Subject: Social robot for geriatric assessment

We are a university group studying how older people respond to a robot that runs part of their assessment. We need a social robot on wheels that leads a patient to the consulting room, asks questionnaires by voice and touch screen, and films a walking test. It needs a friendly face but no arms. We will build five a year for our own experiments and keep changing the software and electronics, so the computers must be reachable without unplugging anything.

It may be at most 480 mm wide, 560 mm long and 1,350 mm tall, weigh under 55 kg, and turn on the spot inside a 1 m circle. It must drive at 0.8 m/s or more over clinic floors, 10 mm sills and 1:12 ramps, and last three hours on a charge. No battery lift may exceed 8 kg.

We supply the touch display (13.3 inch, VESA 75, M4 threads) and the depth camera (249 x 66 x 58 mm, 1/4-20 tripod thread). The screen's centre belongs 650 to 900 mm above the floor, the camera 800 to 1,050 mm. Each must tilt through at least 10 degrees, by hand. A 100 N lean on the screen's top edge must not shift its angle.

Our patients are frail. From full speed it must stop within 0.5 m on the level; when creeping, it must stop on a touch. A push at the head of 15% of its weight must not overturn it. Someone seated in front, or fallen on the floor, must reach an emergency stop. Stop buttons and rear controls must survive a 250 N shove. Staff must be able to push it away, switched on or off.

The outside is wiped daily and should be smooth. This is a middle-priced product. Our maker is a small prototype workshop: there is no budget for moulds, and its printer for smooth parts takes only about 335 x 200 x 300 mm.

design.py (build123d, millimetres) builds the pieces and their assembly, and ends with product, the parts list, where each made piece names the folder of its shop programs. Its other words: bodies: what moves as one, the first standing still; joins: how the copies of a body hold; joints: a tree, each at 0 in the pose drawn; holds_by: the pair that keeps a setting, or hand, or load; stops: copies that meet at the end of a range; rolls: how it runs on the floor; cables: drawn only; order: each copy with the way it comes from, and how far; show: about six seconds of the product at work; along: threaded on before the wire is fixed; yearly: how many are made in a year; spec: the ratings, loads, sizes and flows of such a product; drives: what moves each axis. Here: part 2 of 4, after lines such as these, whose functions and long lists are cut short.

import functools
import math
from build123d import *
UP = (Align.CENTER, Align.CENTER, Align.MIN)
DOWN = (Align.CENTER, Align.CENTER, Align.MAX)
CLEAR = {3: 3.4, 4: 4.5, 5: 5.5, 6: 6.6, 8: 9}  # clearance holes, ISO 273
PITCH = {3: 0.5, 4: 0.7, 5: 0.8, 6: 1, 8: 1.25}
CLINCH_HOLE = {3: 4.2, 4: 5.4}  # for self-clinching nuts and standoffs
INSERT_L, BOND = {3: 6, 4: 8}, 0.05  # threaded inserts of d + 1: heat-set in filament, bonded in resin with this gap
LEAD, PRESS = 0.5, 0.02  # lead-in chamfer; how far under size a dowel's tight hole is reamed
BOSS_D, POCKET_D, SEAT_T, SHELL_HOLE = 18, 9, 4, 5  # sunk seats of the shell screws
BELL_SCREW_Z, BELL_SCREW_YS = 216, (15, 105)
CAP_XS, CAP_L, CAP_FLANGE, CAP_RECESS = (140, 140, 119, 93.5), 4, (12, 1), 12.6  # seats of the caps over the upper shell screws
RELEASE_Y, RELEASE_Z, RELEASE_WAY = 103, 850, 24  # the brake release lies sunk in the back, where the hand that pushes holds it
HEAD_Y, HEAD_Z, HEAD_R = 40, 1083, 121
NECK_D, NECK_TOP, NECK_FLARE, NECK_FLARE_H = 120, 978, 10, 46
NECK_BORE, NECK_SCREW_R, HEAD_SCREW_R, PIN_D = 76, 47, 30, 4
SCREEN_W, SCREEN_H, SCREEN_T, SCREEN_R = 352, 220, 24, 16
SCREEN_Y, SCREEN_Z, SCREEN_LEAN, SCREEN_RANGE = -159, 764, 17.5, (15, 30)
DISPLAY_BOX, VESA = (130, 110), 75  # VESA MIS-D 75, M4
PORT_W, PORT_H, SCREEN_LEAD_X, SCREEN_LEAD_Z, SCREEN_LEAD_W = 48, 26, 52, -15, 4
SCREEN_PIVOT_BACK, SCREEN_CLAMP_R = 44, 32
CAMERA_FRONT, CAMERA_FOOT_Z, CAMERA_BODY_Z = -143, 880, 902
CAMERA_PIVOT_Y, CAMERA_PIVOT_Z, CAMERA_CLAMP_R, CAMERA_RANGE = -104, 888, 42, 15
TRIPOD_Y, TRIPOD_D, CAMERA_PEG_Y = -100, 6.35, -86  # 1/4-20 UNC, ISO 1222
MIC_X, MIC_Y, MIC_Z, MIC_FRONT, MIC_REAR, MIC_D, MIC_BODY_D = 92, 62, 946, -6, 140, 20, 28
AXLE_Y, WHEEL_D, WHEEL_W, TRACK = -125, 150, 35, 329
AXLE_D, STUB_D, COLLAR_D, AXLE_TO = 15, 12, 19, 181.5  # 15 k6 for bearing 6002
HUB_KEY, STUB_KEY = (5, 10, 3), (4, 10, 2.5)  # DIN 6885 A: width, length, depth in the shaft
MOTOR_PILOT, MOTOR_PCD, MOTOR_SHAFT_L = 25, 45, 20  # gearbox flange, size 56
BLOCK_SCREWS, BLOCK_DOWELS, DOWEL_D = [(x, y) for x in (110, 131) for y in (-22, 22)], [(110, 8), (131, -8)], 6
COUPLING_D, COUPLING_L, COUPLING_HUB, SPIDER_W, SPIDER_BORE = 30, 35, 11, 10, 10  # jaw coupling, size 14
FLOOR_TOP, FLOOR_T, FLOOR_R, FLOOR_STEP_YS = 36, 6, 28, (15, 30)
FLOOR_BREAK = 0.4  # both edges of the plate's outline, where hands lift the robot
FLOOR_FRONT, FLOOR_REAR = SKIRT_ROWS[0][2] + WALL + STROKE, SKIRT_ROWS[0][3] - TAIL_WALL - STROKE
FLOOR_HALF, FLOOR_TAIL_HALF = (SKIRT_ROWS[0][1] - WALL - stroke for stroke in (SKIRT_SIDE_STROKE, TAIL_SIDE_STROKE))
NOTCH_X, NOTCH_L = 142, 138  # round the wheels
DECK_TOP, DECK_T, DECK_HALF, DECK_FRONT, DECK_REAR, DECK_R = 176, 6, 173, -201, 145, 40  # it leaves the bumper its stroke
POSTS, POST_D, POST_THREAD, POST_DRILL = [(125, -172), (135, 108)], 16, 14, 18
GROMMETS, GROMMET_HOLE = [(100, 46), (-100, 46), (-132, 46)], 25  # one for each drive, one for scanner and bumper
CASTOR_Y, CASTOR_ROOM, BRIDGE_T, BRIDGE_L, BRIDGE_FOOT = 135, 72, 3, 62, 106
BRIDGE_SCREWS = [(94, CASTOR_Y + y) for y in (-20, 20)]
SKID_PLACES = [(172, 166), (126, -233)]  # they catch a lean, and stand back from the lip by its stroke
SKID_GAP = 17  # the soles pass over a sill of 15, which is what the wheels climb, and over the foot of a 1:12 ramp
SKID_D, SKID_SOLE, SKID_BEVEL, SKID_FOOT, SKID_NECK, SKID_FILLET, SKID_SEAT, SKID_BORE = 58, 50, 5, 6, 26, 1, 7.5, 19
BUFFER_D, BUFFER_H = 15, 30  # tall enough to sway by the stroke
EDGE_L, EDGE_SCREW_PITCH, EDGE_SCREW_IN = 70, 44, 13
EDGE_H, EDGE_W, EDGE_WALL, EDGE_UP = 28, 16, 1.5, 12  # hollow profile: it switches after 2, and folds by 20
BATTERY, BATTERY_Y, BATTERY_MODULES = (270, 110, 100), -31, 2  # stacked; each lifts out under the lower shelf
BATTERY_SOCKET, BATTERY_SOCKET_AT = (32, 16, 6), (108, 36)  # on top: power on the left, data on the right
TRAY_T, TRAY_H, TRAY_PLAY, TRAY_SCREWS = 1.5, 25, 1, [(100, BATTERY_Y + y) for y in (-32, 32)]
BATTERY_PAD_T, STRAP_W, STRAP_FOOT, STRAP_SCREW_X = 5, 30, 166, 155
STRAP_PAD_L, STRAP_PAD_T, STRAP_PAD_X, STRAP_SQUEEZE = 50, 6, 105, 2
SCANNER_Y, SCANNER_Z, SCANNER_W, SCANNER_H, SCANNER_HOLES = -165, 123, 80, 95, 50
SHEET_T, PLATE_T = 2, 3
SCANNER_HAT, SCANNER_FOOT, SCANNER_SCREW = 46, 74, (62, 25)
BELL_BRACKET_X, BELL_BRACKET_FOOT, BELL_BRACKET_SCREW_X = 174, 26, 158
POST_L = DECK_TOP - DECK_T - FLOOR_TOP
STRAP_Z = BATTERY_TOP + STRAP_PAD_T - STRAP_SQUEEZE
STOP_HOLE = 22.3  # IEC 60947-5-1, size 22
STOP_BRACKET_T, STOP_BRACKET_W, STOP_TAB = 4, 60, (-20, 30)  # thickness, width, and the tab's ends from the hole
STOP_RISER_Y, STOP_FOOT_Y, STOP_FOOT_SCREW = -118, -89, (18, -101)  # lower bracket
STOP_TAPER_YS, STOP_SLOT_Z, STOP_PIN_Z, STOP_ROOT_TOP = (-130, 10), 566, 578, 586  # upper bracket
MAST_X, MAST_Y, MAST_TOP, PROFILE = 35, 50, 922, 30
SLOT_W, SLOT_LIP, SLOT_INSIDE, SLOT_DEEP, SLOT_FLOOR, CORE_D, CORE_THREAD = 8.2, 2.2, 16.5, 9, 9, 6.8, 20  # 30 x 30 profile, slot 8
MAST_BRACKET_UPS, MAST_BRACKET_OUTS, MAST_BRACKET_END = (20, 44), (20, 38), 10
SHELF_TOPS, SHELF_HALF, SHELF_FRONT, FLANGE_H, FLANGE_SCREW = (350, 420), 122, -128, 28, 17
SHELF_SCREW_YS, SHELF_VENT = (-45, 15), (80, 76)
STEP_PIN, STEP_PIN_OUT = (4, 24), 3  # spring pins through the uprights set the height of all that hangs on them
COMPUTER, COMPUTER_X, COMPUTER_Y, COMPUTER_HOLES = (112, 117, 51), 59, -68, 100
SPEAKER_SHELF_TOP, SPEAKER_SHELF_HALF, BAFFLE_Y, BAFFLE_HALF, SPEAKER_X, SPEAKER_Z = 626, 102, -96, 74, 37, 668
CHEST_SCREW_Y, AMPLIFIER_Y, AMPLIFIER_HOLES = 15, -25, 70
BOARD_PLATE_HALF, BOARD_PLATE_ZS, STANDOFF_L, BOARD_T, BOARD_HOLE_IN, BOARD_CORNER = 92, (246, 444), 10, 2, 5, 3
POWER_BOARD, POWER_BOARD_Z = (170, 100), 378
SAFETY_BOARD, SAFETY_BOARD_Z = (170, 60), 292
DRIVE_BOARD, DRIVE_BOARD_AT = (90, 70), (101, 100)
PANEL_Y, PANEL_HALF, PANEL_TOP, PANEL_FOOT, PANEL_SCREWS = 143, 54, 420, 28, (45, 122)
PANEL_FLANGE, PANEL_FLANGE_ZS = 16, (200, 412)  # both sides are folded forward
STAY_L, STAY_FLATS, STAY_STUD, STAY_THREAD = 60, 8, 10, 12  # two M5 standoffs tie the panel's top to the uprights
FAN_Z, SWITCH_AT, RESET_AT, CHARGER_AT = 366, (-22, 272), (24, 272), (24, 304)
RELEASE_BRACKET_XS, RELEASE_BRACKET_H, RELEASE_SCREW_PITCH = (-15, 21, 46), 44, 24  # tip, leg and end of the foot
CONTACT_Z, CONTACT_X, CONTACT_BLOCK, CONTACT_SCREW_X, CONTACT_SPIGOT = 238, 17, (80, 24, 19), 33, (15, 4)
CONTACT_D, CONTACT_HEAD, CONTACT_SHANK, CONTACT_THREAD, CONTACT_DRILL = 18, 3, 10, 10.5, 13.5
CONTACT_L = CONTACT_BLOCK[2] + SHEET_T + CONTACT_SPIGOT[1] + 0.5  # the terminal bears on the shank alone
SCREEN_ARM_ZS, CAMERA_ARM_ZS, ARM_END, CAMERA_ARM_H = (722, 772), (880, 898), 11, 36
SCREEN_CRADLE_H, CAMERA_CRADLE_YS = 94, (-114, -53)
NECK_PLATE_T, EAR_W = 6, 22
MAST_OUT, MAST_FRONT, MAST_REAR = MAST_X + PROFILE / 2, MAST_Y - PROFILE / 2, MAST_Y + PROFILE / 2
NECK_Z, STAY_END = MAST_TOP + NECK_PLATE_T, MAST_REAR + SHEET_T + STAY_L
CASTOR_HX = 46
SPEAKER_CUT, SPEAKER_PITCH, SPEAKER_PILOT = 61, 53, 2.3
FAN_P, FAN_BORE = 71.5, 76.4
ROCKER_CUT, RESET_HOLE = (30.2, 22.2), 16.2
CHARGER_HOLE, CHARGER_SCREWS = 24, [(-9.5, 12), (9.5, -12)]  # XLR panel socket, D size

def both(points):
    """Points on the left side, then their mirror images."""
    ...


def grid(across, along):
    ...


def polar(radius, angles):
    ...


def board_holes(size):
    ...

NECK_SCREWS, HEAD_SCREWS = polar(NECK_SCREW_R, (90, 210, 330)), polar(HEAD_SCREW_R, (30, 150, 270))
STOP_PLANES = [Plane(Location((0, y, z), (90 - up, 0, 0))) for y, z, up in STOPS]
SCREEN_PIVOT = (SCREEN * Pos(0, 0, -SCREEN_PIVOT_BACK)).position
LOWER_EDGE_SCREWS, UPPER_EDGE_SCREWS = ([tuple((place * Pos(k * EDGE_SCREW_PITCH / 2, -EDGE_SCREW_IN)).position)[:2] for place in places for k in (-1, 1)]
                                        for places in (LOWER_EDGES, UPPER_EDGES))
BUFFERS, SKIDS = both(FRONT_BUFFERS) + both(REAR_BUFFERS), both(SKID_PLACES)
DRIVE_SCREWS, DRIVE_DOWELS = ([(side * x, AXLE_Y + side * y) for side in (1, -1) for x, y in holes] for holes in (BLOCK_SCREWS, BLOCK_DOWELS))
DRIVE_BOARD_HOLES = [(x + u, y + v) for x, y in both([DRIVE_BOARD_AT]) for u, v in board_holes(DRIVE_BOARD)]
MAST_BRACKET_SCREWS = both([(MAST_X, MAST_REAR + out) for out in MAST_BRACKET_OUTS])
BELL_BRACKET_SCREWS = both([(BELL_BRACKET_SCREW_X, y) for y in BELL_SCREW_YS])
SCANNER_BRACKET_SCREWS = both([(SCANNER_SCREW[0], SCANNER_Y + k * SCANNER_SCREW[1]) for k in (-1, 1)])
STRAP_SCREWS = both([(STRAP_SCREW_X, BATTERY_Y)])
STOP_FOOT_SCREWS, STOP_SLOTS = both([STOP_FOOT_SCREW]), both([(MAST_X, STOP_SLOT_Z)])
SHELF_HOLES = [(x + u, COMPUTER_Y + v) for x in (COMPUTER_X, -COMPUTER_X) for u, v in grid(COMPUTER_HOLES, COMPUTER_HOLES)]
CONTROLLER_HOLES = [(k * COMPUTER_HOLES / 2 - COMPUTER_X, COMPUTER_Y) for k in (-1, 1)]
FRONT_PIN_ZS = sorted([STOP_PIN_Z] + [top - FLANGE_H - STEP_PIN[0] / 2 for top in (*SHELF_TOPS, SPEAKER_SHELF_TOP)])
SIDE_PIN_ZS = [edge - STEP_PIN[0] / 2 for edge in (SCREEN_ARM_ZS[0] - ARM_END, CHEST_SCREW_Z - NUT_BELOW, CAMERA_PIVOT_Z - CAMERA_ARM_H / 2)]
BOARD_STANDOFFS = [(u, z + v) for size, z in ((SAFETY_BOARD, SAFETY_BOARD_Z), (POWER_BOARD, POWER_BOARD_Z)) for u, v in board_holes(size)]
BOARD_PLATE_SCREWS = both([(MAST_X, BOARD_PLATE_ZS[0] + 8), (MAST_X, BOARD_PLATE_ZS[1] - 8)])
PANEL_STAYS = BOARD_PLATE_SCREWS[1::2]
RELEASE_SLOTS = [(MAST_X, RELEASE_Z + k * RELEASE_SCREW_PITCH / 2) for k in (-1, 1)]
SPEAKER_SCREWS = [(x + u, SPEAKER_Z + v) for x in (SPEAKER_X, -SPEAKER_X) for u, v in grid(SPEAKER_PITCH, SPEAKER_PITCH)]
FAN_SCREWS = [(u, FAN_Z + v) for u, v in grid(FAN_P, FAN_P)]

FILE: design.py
def make_gearmotor_shaft():
    with BuildPart() as shaft:
        with Locations((0, 0, MOTOR_SHAFT_L)):
            Cylinder(STUB_D / 2, MOTOR_SHAFT_L + 19.95, align=DOWN)
        chamfer(shaft.edges().group_by(Axis.Z)[-1], LEAD)
        with BuildSketch(Plane.YZ):
            with Locations((0, MOTOR_SHAFT_L - 6)):
                SlotOverall(STUB_KEY[1], STUB_KEY[0], rotation=90)
        extrude(amount=STUB_D / 2 + STUB_KEY[0] - STUB_KEY[2])
    return shaft.part


def jaws(angles):
    with BuildSketch() as sectors:
        for a in angles:
            Polygon((0, 0), *polar(COUPLING_D, (a - 25, a + 25)), align=None)
        Circle(COUPLING_D / 2, mode=Mode.INTERSECT)
        Circle(10, mode=Mode.SUBTRACT)
    return sectors.sketch


def make_coupling_hub():
    """The coupling's middle is the origin."""
    inner = COUPLING_L / 2 - COUPLING_HUB
    with BuildPart() as hub:
        with BuildSketch(Plane.XY.offset(inner)):
            Circle(COUPLING_D / 2)
            Circle(STUB_D / 2 + 0.01, mode=Mode.SUBTRACT)
            Rectangle(STUB_D / 2 + 1.8, STUB_KEY[0], align=(Align.MIN, Align.CENTER), mode=Mode.SUBTRACT)
        extrude(amount=COUPLING_HUB)
        extrude(Plane.XY.offset(inner) * jaws((45, 225)), 1 - 2 * inner)
        with Locations(Plane((0, 0, inner + COUPLING_HUB / 2), z_dir=(-1, 0, 0))):
            Cylinder(2, COUPLING_D, align=UP, mode=Mode.SUBTRACT)
    return hub.part


def make_coupling_spider():
    with BuildPart() as spider:
        with BuildSketch():
            Circle(COUPLING_D / 2 - 0.2)
            Circle(SPIDER_BORE / 2, mode=Mode.SUBTRACT)
            add(jaws((45, 135, 225, 315)), mode=Mode.SUBTRACT)
        extrude(amount=SPIDER_W / 2, both=True)
        with PolarLocations(12, 4):
            Cylinder(1.5, COUPLING_L - 2 * COUPLING_HUB)  # pips that keep the end float
    return spider.part


# ---- Chassis ----

def strip(points, thick):
    """The section of a bent sheet about its middle line, with an inner radius of one thickness."""
    line = [Vector(*p) for p in points]
    ways = [(b - a).normalized() for a, b in zip(line, line[1:])]
    lefts = [Vector(-w.Y, w.X) * thick / 2 for w in ways]
    steps = [lefts[0], *((a + b) / (1 + u.dot(v)) for a, b, u, v in zip(lefts, lefts[1:], ways, ways[1:])), lefts[-1]]
    with BuildSketch() as section:
        Polygon(*[p - s for p, s in zip(line, steps)], *[p + s for p, s in zip(line, steps)][::-1], align=None)
        for corner, step, a, b in zip(line[1:], steps[1:], ways, ways[1:]):
            inward = step * math.copysign(1, a.cross(b).Z)
            fillet(section.vertices().sort_by_distance(corner + inward)[0], thick)
            fillet(section.vertices().sort_by_distance(corner - inward)[0], 2 * thick)
    return section.sketch


def holes(places, d):
    """A sketch of round holes."""
    with BuildSketch() as pattern:
        with Locations(*places):
            Circle(d / 2)
    return pattern.sketch


def floor_blank():
    """The floor plate as cut and drilled, with square edges."""
    with BuildPart() as plate:
        with BuildSketch() as plan:
            side = [(FLOOR_HALF, FLOOR_FRONT), *zip((FLOOR_HALF, FLOOR_TAIL_HALF), FLOOR_STEP_YS), (FLOOR_TAIL_HALF, FLOOR_REAR)]
            Polygon(*side, *[(-x, y) for x, y in reversed(side)], align=None)
            fillet(plan.vertices().group_by(Axis.Y)[-1], FLOOR_R)
            with Locations(*both([(NOTCH_X + 50, AXLE_Y)])):
                RectangleRounded(100, NOTCH_L, 5, mode=Mode.SUBTRACT)
            SlotCenterPoint((0, FLOOR_REAR), (0, CASTOR_Y), 2 * CASTOR_ROOM, mode=Mode.SUBTRACT)
            fillet([v for v in plan.vertices() if (abs(v.X) > FLOOR_HALF - 0.1 and v.Y < 0) or (abs(abs(v.X) - CASTOR_ROOM) < 0.1 and v.Y > FLOOR_REAR - 0.1)], 4)
            add(holes(DRIVE_SCREWS + both(POSTS), CLEAR[6]), mode=Mode.SUBTRACT)
            add(holes(both([(MAST_X, MAST_Y)]), CLEAR[8]), mode=Mode.SUBTRACT)
            add(holes(DRIVE_DOWELS, DOWEL_D - PRESS), mode=Mode.SUBTRACT)
            add(holes(both(BRIDGE_SCREWS + TRAY_SCREWS + SKID_PLACES), 6), mode=Mode.SUBTRACT)  # M6
            add(holes(BUFFERS + LOWER_EDGE_SCREWS, 4), mode=Mode.SUBTRACT)  # M4
        extrude(amount=FLOOR_T)
    return plate.part


def make_floor_plate():
    with BuildPart() as plate:
        add(floor_blank())
        chamfer([edge for face in plate.faces().filter_by(Plane.XY) for edge in face.outer_wire().edges()], FLOOR_BREAK)
    return plate.part


def make_deck():
    with BuildPart() as deck:
        with BuildSketch():
            with Locations((0, (DECK_FRONT + DECK_REAR) / 2)):
                RectangleRounded(2 * DECK_HALF, DECK_REAR - DECK_FRONT, DECK_R)
            with Locations((0, BATTERY_Y)):
                RectangleRounded(BATTERY[0] + 4, BATTERY[1] + 4, 3, mode=Mode.SUBTRACT)
            with Locations((0, MAST_REAR + 0.5)):
                RectangleRounded(2 * MAST_OUT + 2, 2 * PROFILE, 1, align=(Align.CENTER, Align.MAX), mode=Mode.SUBTRACT)
            with Locations((0, SCANNER_Y - 20)):
                RectangleRounded(SCANNER_W + 6, SCANNER_W + 46, 4, mode=Mode.SUBTRACT)
            add(holes(both(POSTS), CLEAR[6]), mode=Mode.SUBTRACT)
            add(holes(GROMMETS, GROMMET_HOLE), mode=Mode.SUBTRACT)
            add(holes(MAST_BRACKET_SCREWS + STRAP_SCREWS + STOP_FOOT_SCREWS, 5), mode=Mode.SUBTRACT)  # M5
            add(holes(BELL_BRACKET_SCREWS + SCANNER_BRACKET_SCREWS + UPPER_EDGE_SCREWS + both([PANEL_SCREWS]), 4), mode=Mode.SUBTRACT)  # M4
            add(holes(DRIVE_BOARD_HOLES, 3), mode=Mode.SUBTRACT)  # M3
        extrude(amount=DECK_T)
    return deck.part


def make_post():
    with BuildPart() as post:
        Cylinder(POST_D / 2, POST_L, align=UP)
        chamfer(post.edges().filter_by(GeomType.CIRCLE), LEAD)
        with Locations(Plane.XY, Plane((0, 0, POST_L), z_dir=(0, 0, -1))):
            Cylinder(3, POST_THREAD, align=UP, mode=Mode.SUBTRACT)  # M6
            Cylinder(2.5, POST_DRILL, align=UP, mode=Mode.SUBTRACT)
    return post.part


def make_castor_bridge():
    leg, foot, top = CASTOR_ROOM + 2 + BRIDGE_T / 2, BRIDGE_T / 2, CASTOR_H - FLOOR_TOP + BRIDGE_T / 2
    with BuildPart() as bridge:
        extrude(Plane.XZ * strip([(-BRIDGE_FOOT, foot), (-leg, foot), (-leg, top), (leg, top), (leg, foot), (BRIDGE_FOOT, foot)], BRIDGE_T), BRIDGE_L / 2, both=True)
        with BuildSketch():
            add(holes(grid(CASTOR_HX, CASTOR_HX), CLEAR[5]))
            add(holes(both([(x, y - CASTOR_Y) for x, y in BRIDGE_SCREWS]), CLEAR[6]))
        extrude(amount=CASTOR_H, mode=Mode.SUBTRACT)
    return bridge.part


def make_skid():
    """A mushroom with its sole on z = 0; the bumper's lip passes over the bevelled foot."""
    high = FLOOR_TOP - FLOOR_T - SKID_GAP
    with BuildPart() as body:
        with BuildSketch(Plane.XZ) as section:
            Polygon((0, 0), (SKID_SOLE / 2, 0), (SKID_D / 2, SKID_BEVEL), (SKID_D / 2, SKID_FOOT), (SKID_NECK / 2, SKID_FOOT), (SKID_NECK / 2, high), (0, high), align=None)
            fillet(section.vertices().sort_by_distance((SKID_NECK / 2, SKID_FOOT))[0], SKID_FILLET)
        revolve(axis=Axis.Z)
        Cylinder(CLEAR[6] / 2, high, align=UP, mode=Mode.SUBTRACT)
        Cylinder(SKID_BORE / 2, high - SKID_SEAT, align=UP, mode=Mode.SUBTRACT)
    return body.part


def make_battery_tray():
    t = TRAY_T
    x, y = (size / 2 + TRAY_PLAY + t / 2 for size in BATTERY[:2])
    with BuildPart() as tray:  # two channels across each other, which leaves the corners open
        extrude(Plane.XZ * strip([(-x, TRAY_H), (-x, t / 2), (x, t / 2), (x, TRAY_H)], t), y - 2.5 * t, both=True)
        extrude(Plane.YZ * strip([(-y, TRAY_H), (-y, t / 2), (y, t / 2), (y, TRAY_H)], t), x - 2.5 * t, both=True)
        extrude(holes(both([(u, v - BATTERY_Y) for u, v in TRAY_SCREWS]), CLEAR[6]), t, mode=Mode.SUBTRACT)
    return tray.part


def make_battery_pad():
    with BuildPart() as pad:
        with BuildSketch():
            RectangleRounded(BATTERY[0] - 4, BATTERY[1] - 4, 5)
            add(holes(both([(u, v - BATTERY_Y) for u, v in TRAY_SCREWS]), 12), mode=Mode.SUBTRACT)
        extrude(amount=BATTERY_PAD_T)
    return pad.part


def make_battery_strap():
    t = PLATE_T
    leg, top = BATTERY[0] / 2 + 2.5 + t / 2, STRAP_Z - DECK_TOP + t / 2
    with BuildPart() as strap:
        extrude(Plane.XZ * strip([(-STRAP_FOOT, t / 2), (-leg, t / 2), (-leg, top), (leg, top), (leg, t / 2), (STRAP_FOOT, t / 2)], t), STRAP_W / 2, both=True)
        extrude(holes(both([(STRAP_SCREW_X, 0)]), CLEAR[5]), t, mode=Mode.SUBTRACT)
    return strap.part


def make_strap_pad():
    with BuildPart() as pad:
        with BuildSketch():
            RectangleRounded(STRAP_PAD_L, STRAP_W - 2, 3)
        extrude(amount=STRAP_PAD_T)
    return pad.part


def make_scanner_bracket():
    """The scanner stands on z = 0."""
    t = SHEET_T
    top = DECK_TOP - DECK_T - SCANNER_Z - t / 2
    with BuildPart() as bracket:
        extrude(Plane.XZ * strip([(-SCANNER_FOOT, top), (-SCANNER_HAT, top), (-SCANNER_HAT, -t / 2), (SCANNER_HAT, -t / 2), (SCANNER_HAT, top), (SCANNER_FOOT, top)], t), SCANNER_W / 2 + 1, both=True)
        with BuildSketch():
            add(holes(grid(SCANNER_HOLES, SCANNER_HOLES), CLEAR[4]))
            add(holes([(x, y - SCANNER_Y) for x, y in SCANNER_BRACKET_SCREWS], CLEAR[4]))
        extrude(amount=2 * top, both=True, mode=Mode.SUBTRACT)
    return bracket.part


def make_bell_bracket():
    """Its outer face lies on x = 0."""
    t, pitch, up = SHEET_T, BELL_SCREW_YS[1] - BELL_SCREW_YS[0], BELL_SCREW_Z - DECK_TOP
    with BuildPart() as bracket:
        extrude(Plane.XZ * strip([(-BELL_BRACKET_FOOT, t / 2), (-t / 2, t / 2), (-t / 2, up + 10)], t), pitch / 2 + 10, both=True)
        extrude(holes([(BELL_BRACKET_SCREW_X - BELL_BRACKET_X, k * pitch / 2) for k in (-1, 1)], CLEAR[4]), t, mode=Mode.SUBTRACT)
        extrude(Plane.YZ * holes(both([(pitch / 2, up)]), CLINCH_HOLE[4]), -t, mode=Mode.SUBTRACT)
    return bracket.part


def stop_bracket(seat, width, *corners):
    """A strip whose tab hangs behind the bell's wall and carries a stop button; its web runs level to the first corner's y."""
    tip, bend = (tuple(seat.from_local_coords((0, v, -STOP_BRACKET_T / 2)))[1:] for v in STOP_TAB)
    with BuildPart() as bracket:
        extrude(Plane.YZ * strip([tip, bend, (corners[0][0], bend[1]), *corners], STOP_BRACKET_T), width / 2, both=True)
        extrude(seat * holes([(0, 0)], STOP_HOLE), -STOP_BRACKET_T, mode=Mode.SUBTRACT)
    return bracket.part


def make_lower_stop_bracket():
    """It stands on the deck in the scanner's blind sector, and keeps the robot's own y and z."""
    foot = DECK_TOP + STOP_BRACKET_T / 2
    with BuildPart() as bracket:
        add(stop_bracket(STOP_PLANES[0], STOP_BRACKET_W, (STOP_RISER_Y, foot), (STOP_FOOT_Y, foot)))
        fillet(bracket.edges().filter_by(STOP_PLANES[0].location.z_axis), 8)
        extrude(Plane.XY.offset(DECK_TOP) * holes(STOP_FOOT_SCREWS, CLEAR[5]), STOP_BRACKET_T, mode=Mode.SUBTRACT)
    return bracket.part


def make_upper_stop_bracket():
    """It reaches forward from both uprights, and keeps the robot's own y and z."""
    narrow, wide = STOP_TAPER_YS
    with BuildPart() as bracket:
        add(stop_bracket(STOP_PLANES[1], 2 * MAST_OUT, (MAST_FRONT - STOP_BRACKET_T / 2, STOP_ROOT_TOP)))
        with BuildSketch():
            Polygon((STOP_BRACKET_W / 2, DECK_FRONT), (MAST_OUT, DECK_FRONT), (MAST_OUT, wide), (STOP_BRACKET_W / 2, narrow), align=None)
            mirror(about=Plane.YZ)
        extrude(amount=STOP_ROOT_TOP, mode=Mode.SUBTRACT)
        fillet(bracket.edges().filter_by(STOP_PLANES[1].location.z_axis) + bracket.edges().filter_by(Axis.Y).group_by(Axis.Z)[-1], 8)
        with BuildSketch(Plane.XZ.offset(-MAST_FRONT)):
            add(holes(STOP_SLOTS, CLEAR[5]))
            add(holes(both([(MAST_X, STOP_PIN_Z)]), CLEAR[4]))
        extrude(amount=STOP_BRACKET_T, mode=Mode.SUBTRACT)
    return bracket.part


# ---- Mast, shelves and brackets ----

def profile_section():
    face, inside = PROFILE / 2, SLOT_INSIDE / 2
    knee = face - SLOT_DEEP + inside - SLOT_FLOOR / 2
    half_slot = [(face, SLOT_W / 2), (face - SLOT_LIP, SLOT_W / 2), (face - SLOT_LIP, inside), (knee, inside), (face - SLOT_DEEP, SLOT_FLOOR / 2)]
    with BuildSketch() as section:
        RectangleRounded(PROFILE, PROFILE, 2)
        with PolarLocations(0, 4):
            Polygon(*half_slot, *[(x, -y) for x, y in reversed(half_slot)], align=None, mode=Mode.SUBTRACT)
        Circle(CORE_D / 2, mode=Mode.SUBTRACT)
    return section.sketch


def make_upright():
    with BuildPart() as upright:
        extrude(profile_section(), MAST_TOP - FLOOR_TOP)
        with Locations(Plane.XY, Plane((0, 0, MAST_TOP - FLOOR_TOP), z_dir=(0, 0, -1))):
            Cylinder(4, CORE_THREAD, align=UP, mode=Mode.SUBTRACT)  # M8
        for plane, heights in ((Plane.XZ, FRONT_PIN_ZS), (Plane.YZ, SIDE_PIN_ZS)):
            extrude(plane * holes([(0, z - FLOOR_TOP) for z in heights], STEP_PIN[0]), PROFILE, both=True, mode=Mode.SUBTRACT)
    return upright.part


def make_mast_bracket():
    t = PLATE_T
    with BuildPart() as bracket:
        extrude(Plane.YZ * strip([(t / 2, MAST_BRACKET_UPS[1] + MAST_BRACKET_END), (t / 2, t / 2), (MAST_BRACKET_OUTS[1] + MAST_BRACKET_END, t / 2)], t), PROFILE / 2 - 1, both=True)
        extrude(holes([(0, y) for y in MAST_BRACKET_OUTS], CLEAR[5]), t, mode=Mode.SUBTRACT)
        extrude(Plane.XZ * holes([(0, z) for z in MAST_BRACKET_UPS], CLEAR[5]), -t, mode=Mode.SUBTRACT)
    return bracket.part


def make_shelf():
    """Its top lies on z = 0."""
    t = SHEET_T
    x, y = SHELF_HALF - t / 2, MAST_FRONT - t / 2
    with BuildPart() as shelf:
        extrude(Plane.XZ.offset(-SHELF_FRONT) * strip([(-x, -FLANGE_H), (-x, -t / 2), (x, -t / 2), (x, -FLANGE_H)], t), SHELF_FRONT - y + 2.5 * t)
        extrude(Plane.YZ * strip([(0, -t / 2), (y, -t / 2), (y, -FLANGE_H)], t), x - 2.5 * t, both=True)
        with BuildSketch():
            add(holes(SHELF_HOLES + CONTROLLER_HOLES, CLEAR[4]))
            with Locations(*both([(COMPUTER_X, COMPUTER_Y)])):
                RectangleRounded(*SHELF_VENT, 8)  # the computers breathe through their undersides
        extrude(amount=-t, mode=Mode.SUBTRACT)
        extrude(Plane.XZ * holes(both([(MAST_X, -FLANGE_SCREW)]), CLEAR[5]), -MAST_FRONT, mode=Mode.SUBTRACT)
        extrude(Plane.YZ * holes([(v, -FLANGE_SCREW) for v in SHELF_SCREW_YS], CLINCH_HOLE[4]), SHELF_HALF, both=True, mode=Mode.SUBTRACT)
    return shelf.part


def make_speaker_shelf():
    """Its top lies on z = 0; the front is folded up as the loudspeakers' baffle."""
    t, up = SHEET_T, SPEAKER_Z - SPEAKER_SHELF_TOP
    x, y = SPEAKER_SHELF_HALF - t / 2, MAST_FRONT - t / 2
    with BuildPart() as shelf:
        extrude(Plane.YZ * strip([(BAFFLE_Y + t / 2, up + 36), (BAFFLE_Y + t / 2, -t / 2), (CHEST_SCREW_Y, -t / 2)], t), BAFFLE_HALF, both=True)
        extrude(Plane.XZ * strip([(-x, -FLANGE_H), (-x, -t / 2), (x, -t / 2), (x, -FLANGE_H)], t), 2.5 * t - y)
        extrude(Plane.YZ * strip([(CHEST_SCREW_Y, -t / 2), (y, -t / 2), (y, -FLANGE_H)], t), x - 2.5 * t, both=True)
        extrude(holes(both([(AMPLIFIER_HOLES / 2, AMPLIFIER_Y)]), CLEAR[4]), -t, mode=Mode.SUBTRACT)
        extrude(Plane.XZ * holes(both([(MAST_X, -FLANGE_SCREW)]), CLEAR[5]), -MAST_FRONT, mode=Mode.SUBTRACT)
        extrude(Plane.YZ * holes([(CHEST_SCREW_Y, -FLANGE_SCREW)], CLINCH_HOLE[4]), SPEAKER_SHELF_HALF, both=True, mode=Mode.SUBTRACT)
        with BuildSketch(Plane.XZ):
            add(holes(both([(SPEAKER_X, up)]), SPEAKER_CUT))
            add(holes([(u, z - SPEAKER_SHELF_TOP) for u, z in SPEAKER_SCREWS], SPEAKER_PILOT))  # pilots for screws of 2.9
        extrude(amount=-BAFFLE_Y, mode=Mode.SUBTRACT)
    return shelf.part


def make_board_plate():
    """Its y is the height above the floor."""
    low, high = BOARD_PLATE_ZS
    with BuildPart() as plate:
        with BuildSketch():
            with Locations((0, (low + high) / 2)):
                RectangleRounded(2 * BOARD_PLATE_HALF, high - low, 6)
            add(holes(BOARD_PLATE_SCREWS, CLEAR[5]), mode=Mode.SUBTRACT)
            add(holes(BOARD_STANDOFFS, CLINCH_HOLE[3]), mode=Mode.SUBTRACT)
        extrude(amount=SHEET_T)
    return plate.part


def make_rear_panel():
    """A channel with its outer face on y = 0. Its foot stands on the deck, and its top steps forward under the bell to the two stays."""
    t, (low, high) = SHEET_T, PANEL_FLANGE_ZS
    side, step, tab = PANEL_HALF + 2.5 * t, PANEL_TOP - DECK_TOP - t / 2, STAY_END - PANEL_Y + t / 2
    with BuildPart() as panel:
        extrude(Plane.YZ * strip([(-PANEL_FOOT, t / 2), (-t / 2, t / 2), (-t / 2, step), (tab, step), (tab, BOARD_PLATE_ZS[1] - DECK_TOP)], t), PANEL_HALF, both=True)
        fillet(panel.edges().filter_by(Axis.Y).group_by(Axis.Z)[-1], 6)
        extrude(Plane.XY.offset(low - DECK_TOP) * strip([(side, -PANEL_FLANGE), (side, -t / 2), (-side, -t / 2), (-side, -PANEL_FLANGE)], t), high - low)
        extrude(Plane.XZ * holes([(x, z - DECK_TOP) for x, z in PANEL_STAYS], CLEAR[5] + 0.5), PANEL_FOOT, mode=Mode.SUBTRACT)
        extrude(holes(both([(PANEL_SCREWS[0], PANEL_SCREWS[1] - PANEL_Y)]), CLEAR[4]), t, mode=Mode.SUBTRACT)
        with BuildSketch(Plane.XZ.shift_origin((0, 0, -DECK_TOP))):
            add(holes([(0, FAN_Z)], FAN_BORE))
            add(holes(FAN_SCREWS, 6))
            add(holes([RESET_AT], RESET_HOLE))
            add(holes(both([(CONTACT_X, CONTACT_Z)]), CONTACT_SPIGOT[0] + 0.5))
            add(holes(both([(CONTACT_SCREW_X, CONTACT_Z)]), CLEAR[3]))
            add(holes([CHARGER_AT], CHARGER_HOLE))
            add(holes([(CHARGER_AT[0] - u, CHARGER_AT[1] + v) for u, v in CHARGER_SCREWS], 3))  # M3
            with Locations(SWITCH_AT):
                Rectangle(*ROCKER_CUT)
        extrude(amount=t, mode=Mode.SUBTRACT)
    return panel.part

def make_release_bracket():
    """It reaches back from the left upright, and keeps the robot's own x and y; the button lies on z = 0."""
    t, (tip, leg, end) = PLATE_T, RELEASE_BRACKET_XS
    with BuildPart() as bracket:
        extrude(strip([(tip, RELEASE_Y - t / 2), (leg, RELEASE_Y - t / 2), (leg, MAST_REAR + t / 2), (end, MAST_REAR + t / 2)], t), RELEASE_BRACKET_H / 2, both=True)
        ends = bracket.edges().filter_by(Axis.Y).group_by(Axis.X)
        fillet(ends[0] + ends[-1], 4)
        with BuildSketch(Plane.XZ):
            Circle(RESET_HOLE / 2)
            add(holes([(x, z - RELEASE_Z) for x, z in RELEASE_SLOTS], CLEAR[5]))
        extrude(amount=-RELEASE_Y, mode=Mode.SUBTRACT)
    return bracket.part


def make_contact_block():
    """Insulator of the charging contacts; it lies on the panel at z = 0, and two spigots reach through."""
    wide, high, thick = CONTACT_BLOCK
    with BuildPart() as block:
        with BuildSketch():
            RectangleRounded(wide, high, 5)
        extrude(amount=thick)
        chamfer(block.edges().group_by(Axis.Z)[-1], 1)
        with Locations(*both([(CONTACT_X, 0)])):
            Cylinder(CONTACT_SPIGOT[0] / 2, SHEET_T + CONTACT_SPIGOT[1], align=DOWN)
            Cylinder(CONTACT_SHANK / 2 + 0.15, 2 * thick, mode=Mode.SUBTRACT)
        with Locations(*both([(CONTACT_SCREW_X, 0)])):
            Cylinder(2, INSERT_L[3] + 2, align=UP, mode=Mode.SUBTRACT)
    return block.part


def make_charging_contact():
    with BuildPart() as contact:
        Cylinder(CONTACT_D / 2, CONTACT_HEAD, align=UP)
        Cylinder(CONTACT_SHANK / 2, CONTACT_L, align=DOWN)
        chamfer(contact.edges().group_by(Axis.Z)[-1] + contact.edges().group_by(Axis.Z)[0], LEAD)
        with Locations((0, 0, -CONTACT_L)):
            Cylinder(2, CONTACT_THREAD, align=UP, mode=Mode.SUBTRACT)  # M4
            Cylinder(1.65, CONTACT_DRILL, align=UP, mode=Mode.SUBTRACT)
    return contact.part


def clamp_slot(pivot, radius, start, sweep):
    """A curved slot for an M5 stud, whose ends stop the stud at start and start + sweep."""
    play = math.degrees((CLEAR[5] - 5) / 2 / radius)
    with BuildSketch() as slot:
        SlotArc(CenterArc(pivot, radius, start + play, sweep - 2 * play, mode=Mode.PRIVATE), CLEAR[5])
    return slot.sketch


def make_screen_arm():
    """Its x and y are the robot's y and z."""
    y, z = round(SCREEN_PIVOT.Y), round(SCREEN_PIVOT.Z)
    low, high, pivot = SCREEN_ARM_ZS[0] - ARM_END, SCREEN_ARM_ZS[1] + ARM_END, (SCREEN_PIVOT.Y, SCREEN_PIVOT.Z)
    with BuildPart() as arm:
        with BuildSketch() as plan:
            Polygon((MAST_REAR, low), (MAST_REAR, high), (y - 6, z + ARM_END), (y - 30, low), align=None)
            fillet(plan.vertices(), 9)
            add(holes([pivot, *[(MAST_Y, at) for at in SCREEN_ARM_ZS]], CLEAR[5]), mode=Mode.SUBTRACT)
            add(clamp_slot(pivot, SCREEN_CLAMP_R, 270 - SCREEN_RANGE[1], SCREEN_RANGE[1] - SCREEN_RANGE[0]), mode=Mode.SUBTRACT)
        extrude(amount=PLATE_T)
    return arm.part


def make_camera_arm():
    """Its x and y are the robot's y and z; the slim nose lies under the camera's body."""
    y, z = pivot = (CAMERA_PIVOT_Y, CAMERA_PIVOT_Z)
    upper = [(MAST_REAR, CAMERA_ARM_H / 2), (y + CAMERA_CLAMP_R - 8, CAMERA_ARM_H / 2), (y + CAMERA_CLAMP_R - 8, 6), (y - 6.5, 6)]
    with BuildPart() as arm:
        with BuildSketch() as plan:
            Polygon(*[(u, z + v) for u, v in upper], *[(u, z - v) for u, v in reversed(upper)], align=None)
            fillet(plan.vertices(), 5)
            add(holes([pivot, *[(MAST_Y, at) for at in CAMERA_ARM_ZS]], CLEAR[5]), mode=Mode.SUBTRACT)
            add(clamp_slot(pivot, CAMERA_CLAMP_R, -CAMERA_RANGE, 2 * CAMERA_RANGE), mode=Mode.SUBTRACT)
        extrude(amount=PLATE_T)
    return arm.part


def make_screen_cradle():
    """Its web lies under the screen's back, at z = 0."""
    t, pivot = PLATE_T, SCREEN_T - SCREEN_PIVOT_BACK
    x = MAST_OUT - t / 2
    with BuildPart() as cradle:
        extrude(Plane.XZ * strip([(-x, pivot - 10), (-x, -t / 2), (x, -t / 2), (x, pivot - 10)], t), SCREEN_CRADLE_H / 2, both=True)
        fillet(cradle.edges().filter_by(Axis.X).group_by(Axis.Z)[0], 8)
        with BuildSketch():
            RectangleRounded(PORT_W, PORT_H, 4)
            add(holes(grid(VESA, VESA), CLEAR[4]))
        extrude(amount=-t, mode=Mode.SUBTRACT)
        extrude(Plane.YZ * holes([(0, pivot), (-SCREEN_CLAMP_R, pivot)], 5), MAST_OUT, both=True, mode=Mode.SUBTRACT)  # for self-clinching studs M5
    return cradle.part


def make_camera_cradle():
    """The camera stands on z = 0."""
    t, pivot, (front, rear) = PLATE_T, CAMERA_PIVOT_Z - CAMERA_FOOT_Z, CAMERA_CRADLE_YS
    x = MAST_OUT - t / 2
    with BuildPart() as cradle:
        extrude(Plane.XZ.offset(-rear) * strip([(-x, pivot + 9), (-x, -t / 2), (x, -t / 2), (x, pivot + 9)], t), rear - front)
        fillet(cradle.edges().filter_by(Axis.X).group_by(Axis.Z)[-1], 4)
        with BuildSketch():
            add(holes([(0, TRIPOD_Y)], CLEAR[6]))
            add(holes([(0, CAMERA_PEG_Y)], PIN_D - PRESS))
        extrude(amount=-t, mode=Mode.SUBTRACT)
        extrude(Plane.YZ * holes([(CAMERA_PIVOT_Y, pivot), (CAMERA_PIVOT_Y + CAMERA_CLAMP_R, pivot)], 5), MAST_OUT, both=True, mode=Mode.SUBTRACT)  # for self-clinching studs M5
    return cradle.part


def make_neck_plate():
    """Round, about the neck's axis, with an ear for the microphone."""
    with BuildPart() as plate:
        with BuildSketch():
            Circle(NECK_D / 2)
            with Locations((0, MIC_Y - HEAD_Y)):
                RectangleRounded(MIC_X + EAR_W / 2, EAR_W, 6, align=(Align.MIN, Align.CENTER))
            add(holes(both([(MAST_X, MAST_Y - HEAD_Y)]), CLEAR[8]), mode=Mode.SUBTRACT)
            add(holes(NECK_SCREWS, CLEAR[4]), mode=Mode.SUBTRACT)
            add(holes([(MIC_X, MIC_Y - HEAD_Y)], CLEAR[5]), mode=Mode.SUBTRACT)
        extrude(amount=NECK_PLATE_T)
    return plate.part


# ---- Circuit boards, bare ----

def bare_board(size):
    with BuildPart() as board:
        with BuildSketch():
            RectangleRounded(*size, BOARD_CORNER)
            add(holes(board_holes(size), 3.2), mode=Mode.SUBTRACT)
        extrude(amount=BOARD_T)
    return board.part


def make_power_board():
    return bare_board(POWER_BOARD)


def make_safety_board():
    return bare_board(SAFETY_BOARD)


def make_drive_board():
    return bare_board(DRIVE_BOARD)


# ---- Bought units ----

SERVER_PORTS = [(-40, 14), (-22, 14), (22, 14), (40, 14), (-40, 36), (-22, 36), (22, 36), (40, 36)]  # on a computer's rear face: x, height
SMALL_BOX, SMALL_BOX_PORTS = (112, 36, 24), (-45, -27, -9, 9, 27, 45)  # network switch and USB hub; sockets on top
ANTENNA, ANTENNA_AT = (8, 70), (50, -12)
CONTROLLER, CONTROLLER_PORTS = (112, 45, 96), [(x, y) for y in (11, -11) for x in SMALL_BOX_PORTS[:4]]  # terminal plugs on top
AMPLIFIER, AMPLIFIER_PORTS = (84, 44, 22), (-30, -10, 10, 30)
GUARD_T, WASHER_T, WAVE_T, LARGE_WASHER_T, STUD_RELIEF = 4, 1, 0.5, 1.6, 0.75
TERMINAL_T, TERMINAL_NECK, TERMINAL_BARREL = 0.8, 7.8, 4
CHARGER_FLANGE, CHARGER_DEEP, CHARGER_CUP, CHARGER_PINS = 2.5, 19, 6, polar(4, (180, 0, 270))  # XLR pins 2 (minus), 1 (plus) and 3 (drive inhibit)


def make_battery():
    """One module. Its keyed sockets on top enter the plugs in the underside of the next, which joins the two in parallel."""
    with BuildPart() as battery:
        Box(*BATTERY, align=UP)
        fillet(battery.edges().filter_by(Axis.Z), 8)
        chamfer(battery.edges().group_by(Axis.Z)[-1], 3)
        with Locations(*both([BATTERY_SOCKET_AT])):
            Box(*(size + 0.4 for size in BATTERY_SOCKET), align=UP, mode=Mode.SUBTRACT)
            with Locations((0, 0, BATTERY[2])):
                Box(*BATTERY_SOCKET, align=UP)
        chamfer(battery.edges().group_by(Axis.Z)[-1], 1)
        with Locations((0, 0, BATTERY[2])):  # sunk handle
            Box(110, 76, 28, align=DOWN, mode=Mode.SUBTRACT)
            Box(110, 16, 8, align=DOWN)
    return battery.part


def make_scanner():
    base = 50
    with BuildPart() as scanner:
        with BuildSketch():
            RectangleRounded(SCANNER_W, SCANNER_W, 6)
        extrude(amount=base)
        with Locations((0, 0, base)):
            Cone(36, 32, SCANNER_H - base, align=UP)  # window; the beam lies 67 above the foot
        fillet(scanner.edges().group_by(Axis.Z)[-1], 3)
        with Locations(*grid(SCANNER_HOLES, SCANNER_HOLES)):
            Cylinder(2, 8, align=UP, mode=Mode.SUBTRACT)
    return scanner.part


def make_computer():
    with BuildPart() as computer:
        Box(*COMPUTER, align=UP)
        fillet(computer.edges().filter_by(Axis.Z), 6)
        chamfer(computer.edges().group_by(Axis.Z)[-1], 2)
        with Locations(*[(x, COMPUTER[1] / 2, z) for x, z in SERVER_PORTS]):
            Box(13, 2, 8, mode=Mode.SUBTRACT)
        with Locations(*grid(COMPUTER_HOLES, COMPUTER_HOLES)):
            Cylinder(2, 8, align=UP, mode=Mode.SUBTRACT)
    return computer.part


def small_box(size, ports, hole_pitch):
    with BuildPart() as box:
        Box(*size, align=UP)
        fillet(box.edges().filter_by(Axis.Z), 3)
        with Locations(*[(x, y, size[2]) for x, y in ports]):
            Box(13, 10, 2, mode=Mode.SUBTRACT)
        with Locations(*both([(hole_pitch / 2, 0)])):
            Cylinder(2, 8, align=UP, mode=Mode.SUBTRACT)
    return box.part


def make_usb_hub():
    return small_box(SMALL_BOX, [(x, 0) for x in SMALL_BOX_PORTS], COMPUTER_HOLES)


def make_network_switch():
    with BuildPart() as router:
        add(make_usb_hub())
        with Locations(*both([(*ANTENNA_AT, SMALL_BOX[2])])):
            Cylinder(ANTENNA[0] / 2, ANTENNA[1], align=UP)
        fillet(router.edges().group_by(Axis.Z)[-1], 3)
    return router.part


def make_safety_controller():
    return small_box(CONTROLLER, CONTROLLER_PORTS, COMPUTER_HOLES)


def make_amplifier():
    return small_box(AMPLIFIER, [(x, 0) for x in AMPLIFIER_PORTS], AMPLIFIER_HOLES)


def make_charger_socket():
    """XLR, three poles; its flange lies on z = 0."""
    with BuildPart() as socket:
        with BuildSketch():
            RectangleRounded(26, 31, 3.5)
            add(holes(CHARGER_SCREWS, CLEAR[3]), mode=Mode.SUBTRACT)
        extrude(amount=CHARGER_FLANGE)
        Cylinder(CHARGER_HOLE / 2 - 0.2, CHARGER_DEEP, align=DOWN)
        with BuildSketch(Plane.XY.offset(CHARGER_FLANGE)):  # room for the plug's shell, its key and its pins
            Circle(9.6)
            Circle(7.9, mode=Mode.SUBTRACT)
            with Locations((0, 7)):
                Rectangle(2.5, 3)
            add(holes(CHARGER_PINS, 2.4))
        extrude(amount=-16, mode=Mode.SUBTRACT)
        with Locations(*[(x, y, -CHARGER_DEEP) for x, y in CHARGER_PINS]):
            Cylinder(1.5, CHARGER_CUP, align=DOWN)  # solder cups
    return socket.part


def make_edge_rail():
    """It stands on z = 0, and the switch strip looks toward +y."""
    with BuildPart() as rail:
        with BuildSketch(Plane.YZ):
            Polygon((0, 0), (0, 20), (-2, 20), (-2, 2), (-20, 2), (-20, 0), align=None)
        extrude(amount=EDGE_L / 2, both=True)
        extrude(holes(both([(EDGE_SCREW_PITCH / 2, -EDGE_SCREW_IN)]), CLEAR[4]), 2, mode=Mode.SUBTRACT)
    return rail.part


def make_edge_strip():
    with BuildPart() as rubber:
        with BuildSketch(Plane.YZ):
            with Locations((0, EDGE_UP)):
                SlotOverall(2 * EDGE_H, EDGE_W)
            split(bisect_by=Plane.YZ)
            with Locations((EDGE_H / 2, EDGE_UP)):
                SlotOverall(EDGE_H - 4 * EDGE_WALL, EDGE_W - 2 * EDGE_WALL, mode=Mode.SUBTRACT)
        extrude(amount=EDGE_L / 2, both=True)
    return rubber.part


def make_buffer_stud():
    with BuildPart() as plate:
        Cylinder(BUFFER_D / 2 - 0.3, 1.5, align=UP)
        Cylinder(2, 10, align=DOWN)
        chamfer(plate.edges().group_by(Axis.Z)[0], LEAD)
    return plate.part


def make_buffer_rubber():
    with BuildPart() as rubber:
        with Locations((0, 0, BUFFER_H / 2)):
            Cylinder(BUFFER_D / 2, BUFFER_H - 3)
        with Locations((0, 0, BUFFER_H)):
            Cylinder(3.1, 5, align=DOWN, mode=Mode.SUBTRACT)
    return rubber.part


def make_buffer_top():
    with BuildPart() as plate:
        with Locations((0, 0, BUFFER_H)):
            Cylinder(BUFFER_D / 2 - 0.3, 1.5, align=DOWN)
            Cylinder(3.1, 5, align=DOWN)
            Cylinder(2, 4, align=DOWN, mode=Mode.SUBTRACT)
    return plate.part


def make_grommet():
    r = GROMMET_HOLE / 2
    with BuildPart() as grommet:
        with BuildSketch(Plane.XZ):
            Polygon((r - 2, -2), (r + 1.5, -2), (r + 2.5, 0), (r, 0), (r, DECK_T), (r + 2.5, DECK_T), (r + 1.5, DECK_T + 2), (r - 2, DECK_T + 2), align=None)
        revolve(axis=Axis.Z)
    return grommet.part


def make_cable_clip():
    """A loop on a foot that locks in the slot; the profile's face is x = 0."""
    with BuildPart() as clip:
        with BuildSketch():
            with Locations((20, 0)):
                RectangleRounded(40, 28, 3)
                RectangleRounded(36, 25, 1.5, mode=Mode.SUBTRACT)
            Rectangle(SLOT_LIP, SLOT_W - 0.2, align=(Align.MAX, Align.CENTER))
            with Locations((-SLOT_LIP, 0)):
                Rectangle(2, 14, align=(Align.MAX, Align.CENTER))
        extrude(amount=4, both=True)
    return clip.part


def make_fan_guard():
    with BuildPart() as pad:
        with BuildSketch():
            RectangleRounded(82, 82, 4)
            add(holes(grid(FAN_P, FAN_P), 6), mode=Mode.SUBTRACT)
        extrude(amount=GUARD_T)
        with BuildSketch():
            with GridLocations(9.5, 9.5, 8, 8):
                Rectangle(8, 8)
            Circle(FAN_BORE / 2, mode=Mode.INTERSECT)
        extrude(amount=GUARD_T, mode=Mode.SUBTRACT)
    return pad.part


def make_screw_cap():
    """Its flange lies on z = 0."""
    with BuildPart() as cap:
        Cylinder(CAP_FLANGE[0] / 2, CAP_FLANGE[1], align=UP)
        Cylinder(POCKET_D / 2 + 0.15, CAP_L, align=DOWN)
        chamfer(cap.edges().group_by(Axis.Z)[0] + cap.edges().group_by(Axis.Z)[-1], LEAD)
        Cylinder(POCKET_D / 2 - 1, CAP_L, align=DOWN, mode=Mode.SUBTRACT)
    return cap.part


def make_ring_terminal():
    with BuildPart() as terminal:
        with BuildSketch():
            Circle(4.25)
            with Locations((TERMINAL_NECK / 2 - 0.1, 0)):
                Rectangle(TERMINAL_NECK - 0.2, 0.85 * TERMINAL_BARREL)
            Circle(2.15, mode=Mode.SUBTRACT)
        extrude(amount=TERMINAL_T)
        with BuildSketch(Plane.YZ.offset(TERMINAL_NECK - TERMINAL_T)):
            with Locations((0, TERMINAL_BARREL / 2)):
                Circle(TERMINAL_BARREL / 2)
                Circle(TERMINAL_BARREL / 2 - TERMINAL_T, mode=Mode.SUBTRACT)
        extrude(amount=4.8)
    return terminal.part


def make_terminal_sleeve():
    with BuildPart() as sleeve:
        with BuildSketch(Plane.YZ.offset(TERMINAL_NECK)):
            with Locations((0, TERMINAL_BARREL / 2)):
                Circle(2.45)
                Circle(TERMINAL_BARREL / 2 + 0.03, mode=Mode.SUBTRACT)
        extrude(amount=10.5)
        fillet(sleeve.edges().filter_by(GeomType.CIRCLE).group_by(Axis.X)[-1].sort_by(SortBy.RADIUS)[-1], 0.2)
    return sleeve.part


def male_female_standoff(d, flats, long, stud, thread):
    with BuildPart() as standoff:
        Cylinder(0.59 * flats, long, align=UP)
        chamfer(standoff.edges().filter_by(GeomType.CIRCLE), 0.08 * flats)
        with BuildSketch():
            RegularPolygon(flats / 2, 6, major_radius=False, rotation=30)
        extrude(amount=long, mode=Mode.INTERSECT)
        with Locations((0, 0, long)):
            Cylinder(d / 2, thread, align=DOWN, mode=Mode.SUBTRACT)
        Cylinder(d / 2 - 0.64 * PITCH[d], STUD_RELIEF, align=DOWN)
        with Locations((0, 0, -STUD_RELIEF)):
            Cylinder(d / 2, stud - STUD_RELIEF, align=DOWN)
        chamfer(standoff.edges().group_by(Axis.Z)[0], 0.3)
    return standoff.part


def make_hex_standoff():
    return male_female_standoff(3, 5.5, STANDOFF_L, 6, 6)


def make_panel_stay():
    return male_female_standoff(5, STAY_FLATS, STAY_L, STAY_STUD, STAY_THREAD)


def make_clamp_lever():
    """It seats on z = 0, and its handle points toward +x."""
    with BuildPart() as lever:
        with BuildSketch(Plane.XY.offset(11)):
            SlotCenterPoint((20, 0), (40, 0), 9)
        extrude(amount=7)
        fillet(lever.edges().group_by(Axis.Z)[-1], 2)
        Cylinder(6.5, 15, align=UP)
        Cylinder(2.5, 10, align=UP, mode=Mode.SUBTRACT)
    return lever.part


# Twin-wheel castor
CASTOR_D = 75  # wheel diameter
CASTOR_W = 62  # width over both wheels
CASTOR_WW = 21.5  # width of one wheel
CASTOR_H = 96  # height from the floor to the face that seats on the product
CASTOR_OFF = 26  # axle's distance from the swivel axis
CASTOR_SEAT = 2  # thickness of the plate or collar
CASTOR_RACE = 7  # height of the ball race under the plate
CASTOR_PLATE = 60  # side of the square plate
CASTOR_HOLE = 6  # screw holes in the plate
CASTOR_PIN = 10  # diameter of the swivel pin


def make_castor_mount():
    with BuildPart() as mount:
        Box(CASTOR_PLATE, CASTOR_PLATE, CASTOR_SEAT, align=DOWN)
        fillet(mount.edges().filter_by(Axis.Z), 4)
        with GridLocations(CASTOR_HX, CASTOR_HX, 2, 2):
            Cylinder(CASTOR_HOLE / 2, 3 * CASTOR_SEAT, mode=Mode.SUBTRACT)
        Cylinder(CASTOR_PLATE * 0.36, CASTOR_SEAT + CASTOR_RACE, align=DOWN)  # ball race
        Cylinder(CASTOR_PIN / 2, CASTOR_SEAT + CASTOR_RACE + CASTOR_D * 0.45, align=DOWN)
    return mount.part


def make_castor_hood():
    axle = CASTOR_D / 2 - CASTOR_H
    gap = CASTOR_W - 2 * CASTOR_WW
    with BuildPart() as hood:
        with BuildSketch(Plane.XZ):
            with Locations((CASTOR_OFF, axle)):
                Circle(CASTOR_D / 2 + 3)
                Rectangle(3 * CASTOR_D, 3 * CASTOR_D, rotation=35, align=(Align.CENTER, Align.MAX), mode=Mode.SUBTRACT)
        extrude(amount=CASTOR_W / 2 - 0.5, both=True)
        fillet(hood.edges().filter_by(GeomType.CIRCLE), 1.5)
        with Locations((0, 0, -CASTOR_SEAT - CASTOR_RACE - 0.2)):  # the boss that turns on the pin
            Cylinder(gap / 2 + 1.5, CASTOR_D * 0.5, align=(Align.CENTER, Align.CENTER, Align.MAX))
        with Locations(Location((CASTOR_OFF, 0, axle), (90, 0, 0))):
            Cylinder(CASTOR_D * 0.3, gap)
        for s in (-1, 1):  # room for the wheels
            with Locations(Location((CASTOR_OFF, s * (CASTOR_W + gap) / 4, axle), (90, 0, 0))):
                Cylinder(CASTOR_D / 2 + 1, CASTOR_WW, mode=Mode.SUBTRACT)
        with Locations(Location((CASTOR_OFF, 0, axle), (90, 0, 0))):
            Cylinder(3, CASTOR_W - 8)  # steel axle
        Cylinder(CASTOR_PIN / 2 + 0.1, 2 * (CASTOR_SEAT + CASTOR_RACE + CASTOR_D * 0.45 + 0.2), mode=Mode.SUBTRACT)
    return hood.part


def castor_wheel(side):
    with BuildPart() as wheel:
        with Locations(Location((CASTOR_OFF, side * (CASTOR_W - CASTOR_WW + 0.3) / 2, CASTOR_D / 2 - CASTOR_H), (90, 0, 0))):
            Cylinder(CASTOR_D / 2, CASTOR_WW - 0.3)
            fillet(wheel.edges().filter_by(GeomType.CIRCLE), 2.5)
        with Locations(Location((CASTOR_OFF, side * CASTOR_W / 2, CASTOR_D / 2 - CASTOR_H), (90, 0, 0))):
            Cylinder(CASTOR_D * 0.36, 3, mode=Mode.SUBTRACT)  # the disc lies in from the tread
        with Locations(Location((CASTOR_OFF, side * (CASTOR_W / 2 - 1.5), CASTOR_D / 2 - CASTOR_H), (90, 0, 0))):
            Cylinder(CASTOR_D * 0.12, 3)  # hub, level with the tread
        with Locations(Location((CASTOR_OFF, 0, CASTOR_D / 2 - CASTOR_H), (90, 0, 0))):
            Cylinder(3.1, CASTOR_W - 7.8, mode=Mode.SUBTRACT)
    return wheel.part


# Emergency stop buttons
STOP_D = 22  # threaded body in the hole
STOP_COLLAR = 29.5  # collar diameter
STOP_COLLAR_H = 11  # collar height
STOP_HEADS = (40, 30)  # mushroom heads, lower and upper
STOP_HEAD_H = 19  # head height
STOP_RISE = 39  # head's top above the panel
STOP_TRAVEL = 5  # travel to the latch
STOP_PANEL = 2  # panel thickness for which the nut is drawn
STOP_MAX_PANEL = 5  # thickest panel
STOP_NUT = 29  # fixing ring diameter
STOP_NUT_H = 6  # fixing ring height
STOP_DEEP = 47  # depth behind the panel's front
STOP_BLOCK_W = 10  # width of one contact block
STOP_BLOCK_L = 38  # length of the contact blocks
STOP_BLOCKS = 3  # contact blocks side by side: two for the safety controller, one for the brake release
STOP_SCREW = 5.5  # head of a terminal screw


def make_stop_body():
    with BuildPart() as body:
        Cylinder(STOP_COLLAR / 2, STOP_COLLAR_H, align=(Align.CENTER, Align.CENTER, Align.MIN))
        fillet(body.edges().group_by(Axis.Z)[-1], 1.2)
        Cylinder(STOP_D / 2, STOP_MAX_PANEL + STOP_NUT_H + 2, rotation=(180, 0, 0), align=(Align.CENTER, Align.CENTER, Align.MIN))
        with Locations((0, 0, STOP_COLLAR_H)):
            Cylinder(0.41 * STOP_D + 0.15, 2 * STOP_TRAVEL + 2, mode=Mode.SUBTRACT)  # the head's stem slides here
    return body.part


def stop_head(across):
    with BuildPart() as head:
        with Locations((0, 0, STOP_RISE - STOP_HEAD_H / 2)):
            Cylinder(across / 2, STOP_HEAD_H)
        fillet(head.edges().group_by(Axis.Z)[-1], 0.5 * STOP_HEAD_H)
        fillet(head.edges().group_by(Axis.Z)[0], 1.5)
        with Locations((0, 0, STOP_COLLAR_H - 0.8)):
            Cylinder(0.41 * STOP_D, STOP_RISE - STOP_COLLAR_H - 2, align=(Align.CENTER, Align.CENTER, Align.MIN))
    return head.part


def make_stop_nut():
    with BuildPart() as nut:
        with Locations((0, 0, -STOP_PANEL - STOP_NUT_H / 2)):
            Cylinder(STOP_NUT / 2, STOP_NUT_H)
            with PolarLocations(STOP_NUT / 2, 12):
                Cylinder(0.05 * STOP_NUT, STOP_NUT_H, mode=Mode.SUBTRACT)
            Cylinder(STOP_D / 2, STOP_NUT_H, mode=Mode.SUBTRACT)
    return nut.part


def make_stop_contacts():
    top = -STOP_MAX_PANEL - STOP_NUT_H - 2
    with BuildPart() as contacts:
        with Locations((0, 0, top - 3)):
            Box(STOP_COLLAR, STOP_COLLAR, 6)  # coupling on the body's end
        fillet(contacts.edges().filter_by(Axis.Z), 2)
        with Locations((0, 0, (top - 6 - STOP_DEEP) / 2)):
            with GridLocations(STOP_BLOCK_W, 0, STOP_BLOCKS, 1):
                Box(STOP_BLOCK_W - 0.3, STOP_BLOCK_L, STOP_DEEP + top - 6)
        with GridLocations(STOP_BLOCK_W, STOP_BLOCK_L - 10, STOP_BLOCKS, 2):
            with Locations((0, 0, -STOP_DEEP)):
                Cylinder(STOP_SCREW / 2, 2, mode=Mode.SUBTRACT)  # terminal screws
    return contacts.part


# Loudspeaker
SPEAKER_W = 66  # frame's width, both ways
SPEAKER_DEEP = 33  # depth behind the flange
SPEAKER_HOLE = 3.6  # screw hole
SPEAKER_TRAY = 19  # basket depth
SPEAKER_MAG = 45  # magnet diameter
SPEAKER_MAG_T = 8  # magnet thickness
SPEAKER_MAG_ID = 22  # magnet's hole
SPEAKER_PLATE = 3  # thickness of each steel plate at the magnet


def make_speaker_frame():
    a, b = SPEAKER_CUT / 2 - 1.5, min(SPEAKER_MAG / 2 + 3, SPEAKER_CUT / 2 - 2)
    with BuildPart() as frame:
        with BuildSketch(Plane.XZ):  # 0.8 mm sheet, pressed to a bowl
            with BuildLine():
                Polyline((0, -SPEAKER_TRAY), (b, -SPEAKER_TRAY), (a + 0.9, 0), (a + 0.9, 0.8), (a, 0.8), (b - 0.9, -SPEAKER_TRAY + 0.8), (0, -SPEAKER_TRAY + 0.8), close=True)
            make_face()
        revolve(axis=Axis.Z)
        with PolarLocations((a + b) / 2, 4):
            with Locations((0, 0, -SPEAKER_TRAY * 0.48)):
                Box(12, SPEAKER_CUT * 0.42, SPEAKER_TRAY * 0.5, mode=Mode.SUBTRACT)  # windows behind the cone
        with BuildSketch():
            with BuildSketch(mode=Mode.PRIVATE) as rounds:
                Circle(SPEAKER_W / 2)
                with GridLocations(SPEAKER_PITCH, SPEAKER_PITCH, 2, 2):
                    Circle(SPEAKER_HOLE)
            make_hull(rounds.sketch.edges())
            Circle(a, mode=Mode.SUBTRACT)
            with GridLocations(SPEAKER_PITCH, SPEAKER_PITCH, 2, 2):
                Circle(SPEAKER_HOLE / 2, mode=Mode.SUBTRACT)
        extrude(amount=0.8)
        with Locations((0, 0, -SPEAKER_TRAY), (0, 0, -SPEAKER_TRAY - SPEAKER_PLATE - SPEAKER_MAG_T)):
            Cylinder(SPEAKER_MAG / 2 - 1, SPEAKER_PLATE, align=(Align.CENTER, Align.CENTER, Align.MAX))
        with Locations((0, 0, -SPEAKER_TRAY)):
            Cylinder(SPEAKER_MAG_ID / 2 - 2, SPEAKER_DEEP - SPEAKER_TRAY, align=(Align.CENTER, Align.CENTER, Align.MAX))  # the pole
    return frame.part


def make_speaker_magnet():
    with BuildPart() as magnet:
        with Locations((0, 0, -SPEAKER_TRAY - SPEAKER_PLATE)):
            Cylinder(SPEAKER_MAG / 2, SPEAKER_MAG_T, align=(Align.CENTER, Align.CENTER, Align.MAX))
            Cylinder(SPEAKER_MAG_ID / 2, SPEAKER_MAG_T, align=(Align.CENTER, Align.CENTER, Align.MAX), mode=Mode.SUBTRACT)
        chamfer(magnet.edges().filter_by(GeomType.CIRCLE), 0.5)
    return magnet.part


def make_speaker_cone():
    a, c, low, roll = SPEAKER_CUT / 2 - 1.5, SPEAKER_MAG_ID / 2 - 1.4, -SPEAKER_TRAY + 2.5, 0.08 * SPEAKER_W
    with BuildPart() as cone:
        with BuildSketch(Plane.XZ):  # edge, half-round roll, cone and dust cap: one curve drawn twice, 0.4 mm apart
            with BuildLine():
                for z in (0.8, 1.2):
                    Line((a + 1.5, z), (a - 0.5, z))
                    ThreePointArc((a - 0.5, z), (a - 0.5 - roll / 2, z + 0.35 * roll), (a - 0.5 - roll, z))
                    Line((a - 0.5 - roll, z), (c, low + z))
                    ThreePointArc((c, low + z), (c / 2, low + z + 0.26 * c), (0, low + z + 0.35 * c))
                Line((a + 1.5, 0.8), (a + 1.5, 1.2))
                Line((0, low + 0.35 * c + 0.8), (0, low + 0.35 * c + 1.2))
            make_face()
        revolve(axis=Axis.Z)
        with BuildSketch(Plane.XY.offset(0.8)):  # the card ring that holds the edge down
            Circle(SPEAKER_W / 2 - 0.5)
            Circle(a + 0.5, mode=Mode.SUBTRACT)
            with GridLocations(SPEAKER_PITCH, SPEAKER_PITCH, 2, 2):
                Circle(SPEAKER_HOLE, mode=Mode.SUBTRACT)
        extrude(amount=1.2)
    return cone.part


def make_speaker_terminals():
    inner = SPEAKER_MAG / 2 - 0.9
    long = min(SPEAKER_CUT / 2 - 0.8, SPEAKER_MAG / 2 + 8) - inner  # so that the tags pass the cut-out
    with BuildPart() as terminals:
        with Locations((0, -inner, -SPEAKER_TRAY)):
            Box(10, 2.8, 1, align=(Align.CENTER, Align.MAX, Align.MAX))  # fibre board under the bowl's floor
        with Locations((-3, -inner, -SPEAKER_TRAY - 1), (3, -inner, -SPEAKER_TRAY - 1)):
            Box(2.4, long, 0.5, align=(Align.CENTER, Align.MAX, Align.MAX))
    return terminals.part


# Fan
FAN_S = 80  # side of the square frame
FAN_T = 25  # depth of the frame
FAN_HOLE = 4.3  # screw hole
FAN_FL = 4  # thickness of each of the two flanges
FAN_HUB = 35  # rotor hub's diameter
FAN_BLADES = 7  # blades
FAN_ARMS = 4  # struts that hold the motor
FAN_ARM = 3  # depth of the struts
FAN_WIRE = 1.4  # lead's outer diameter
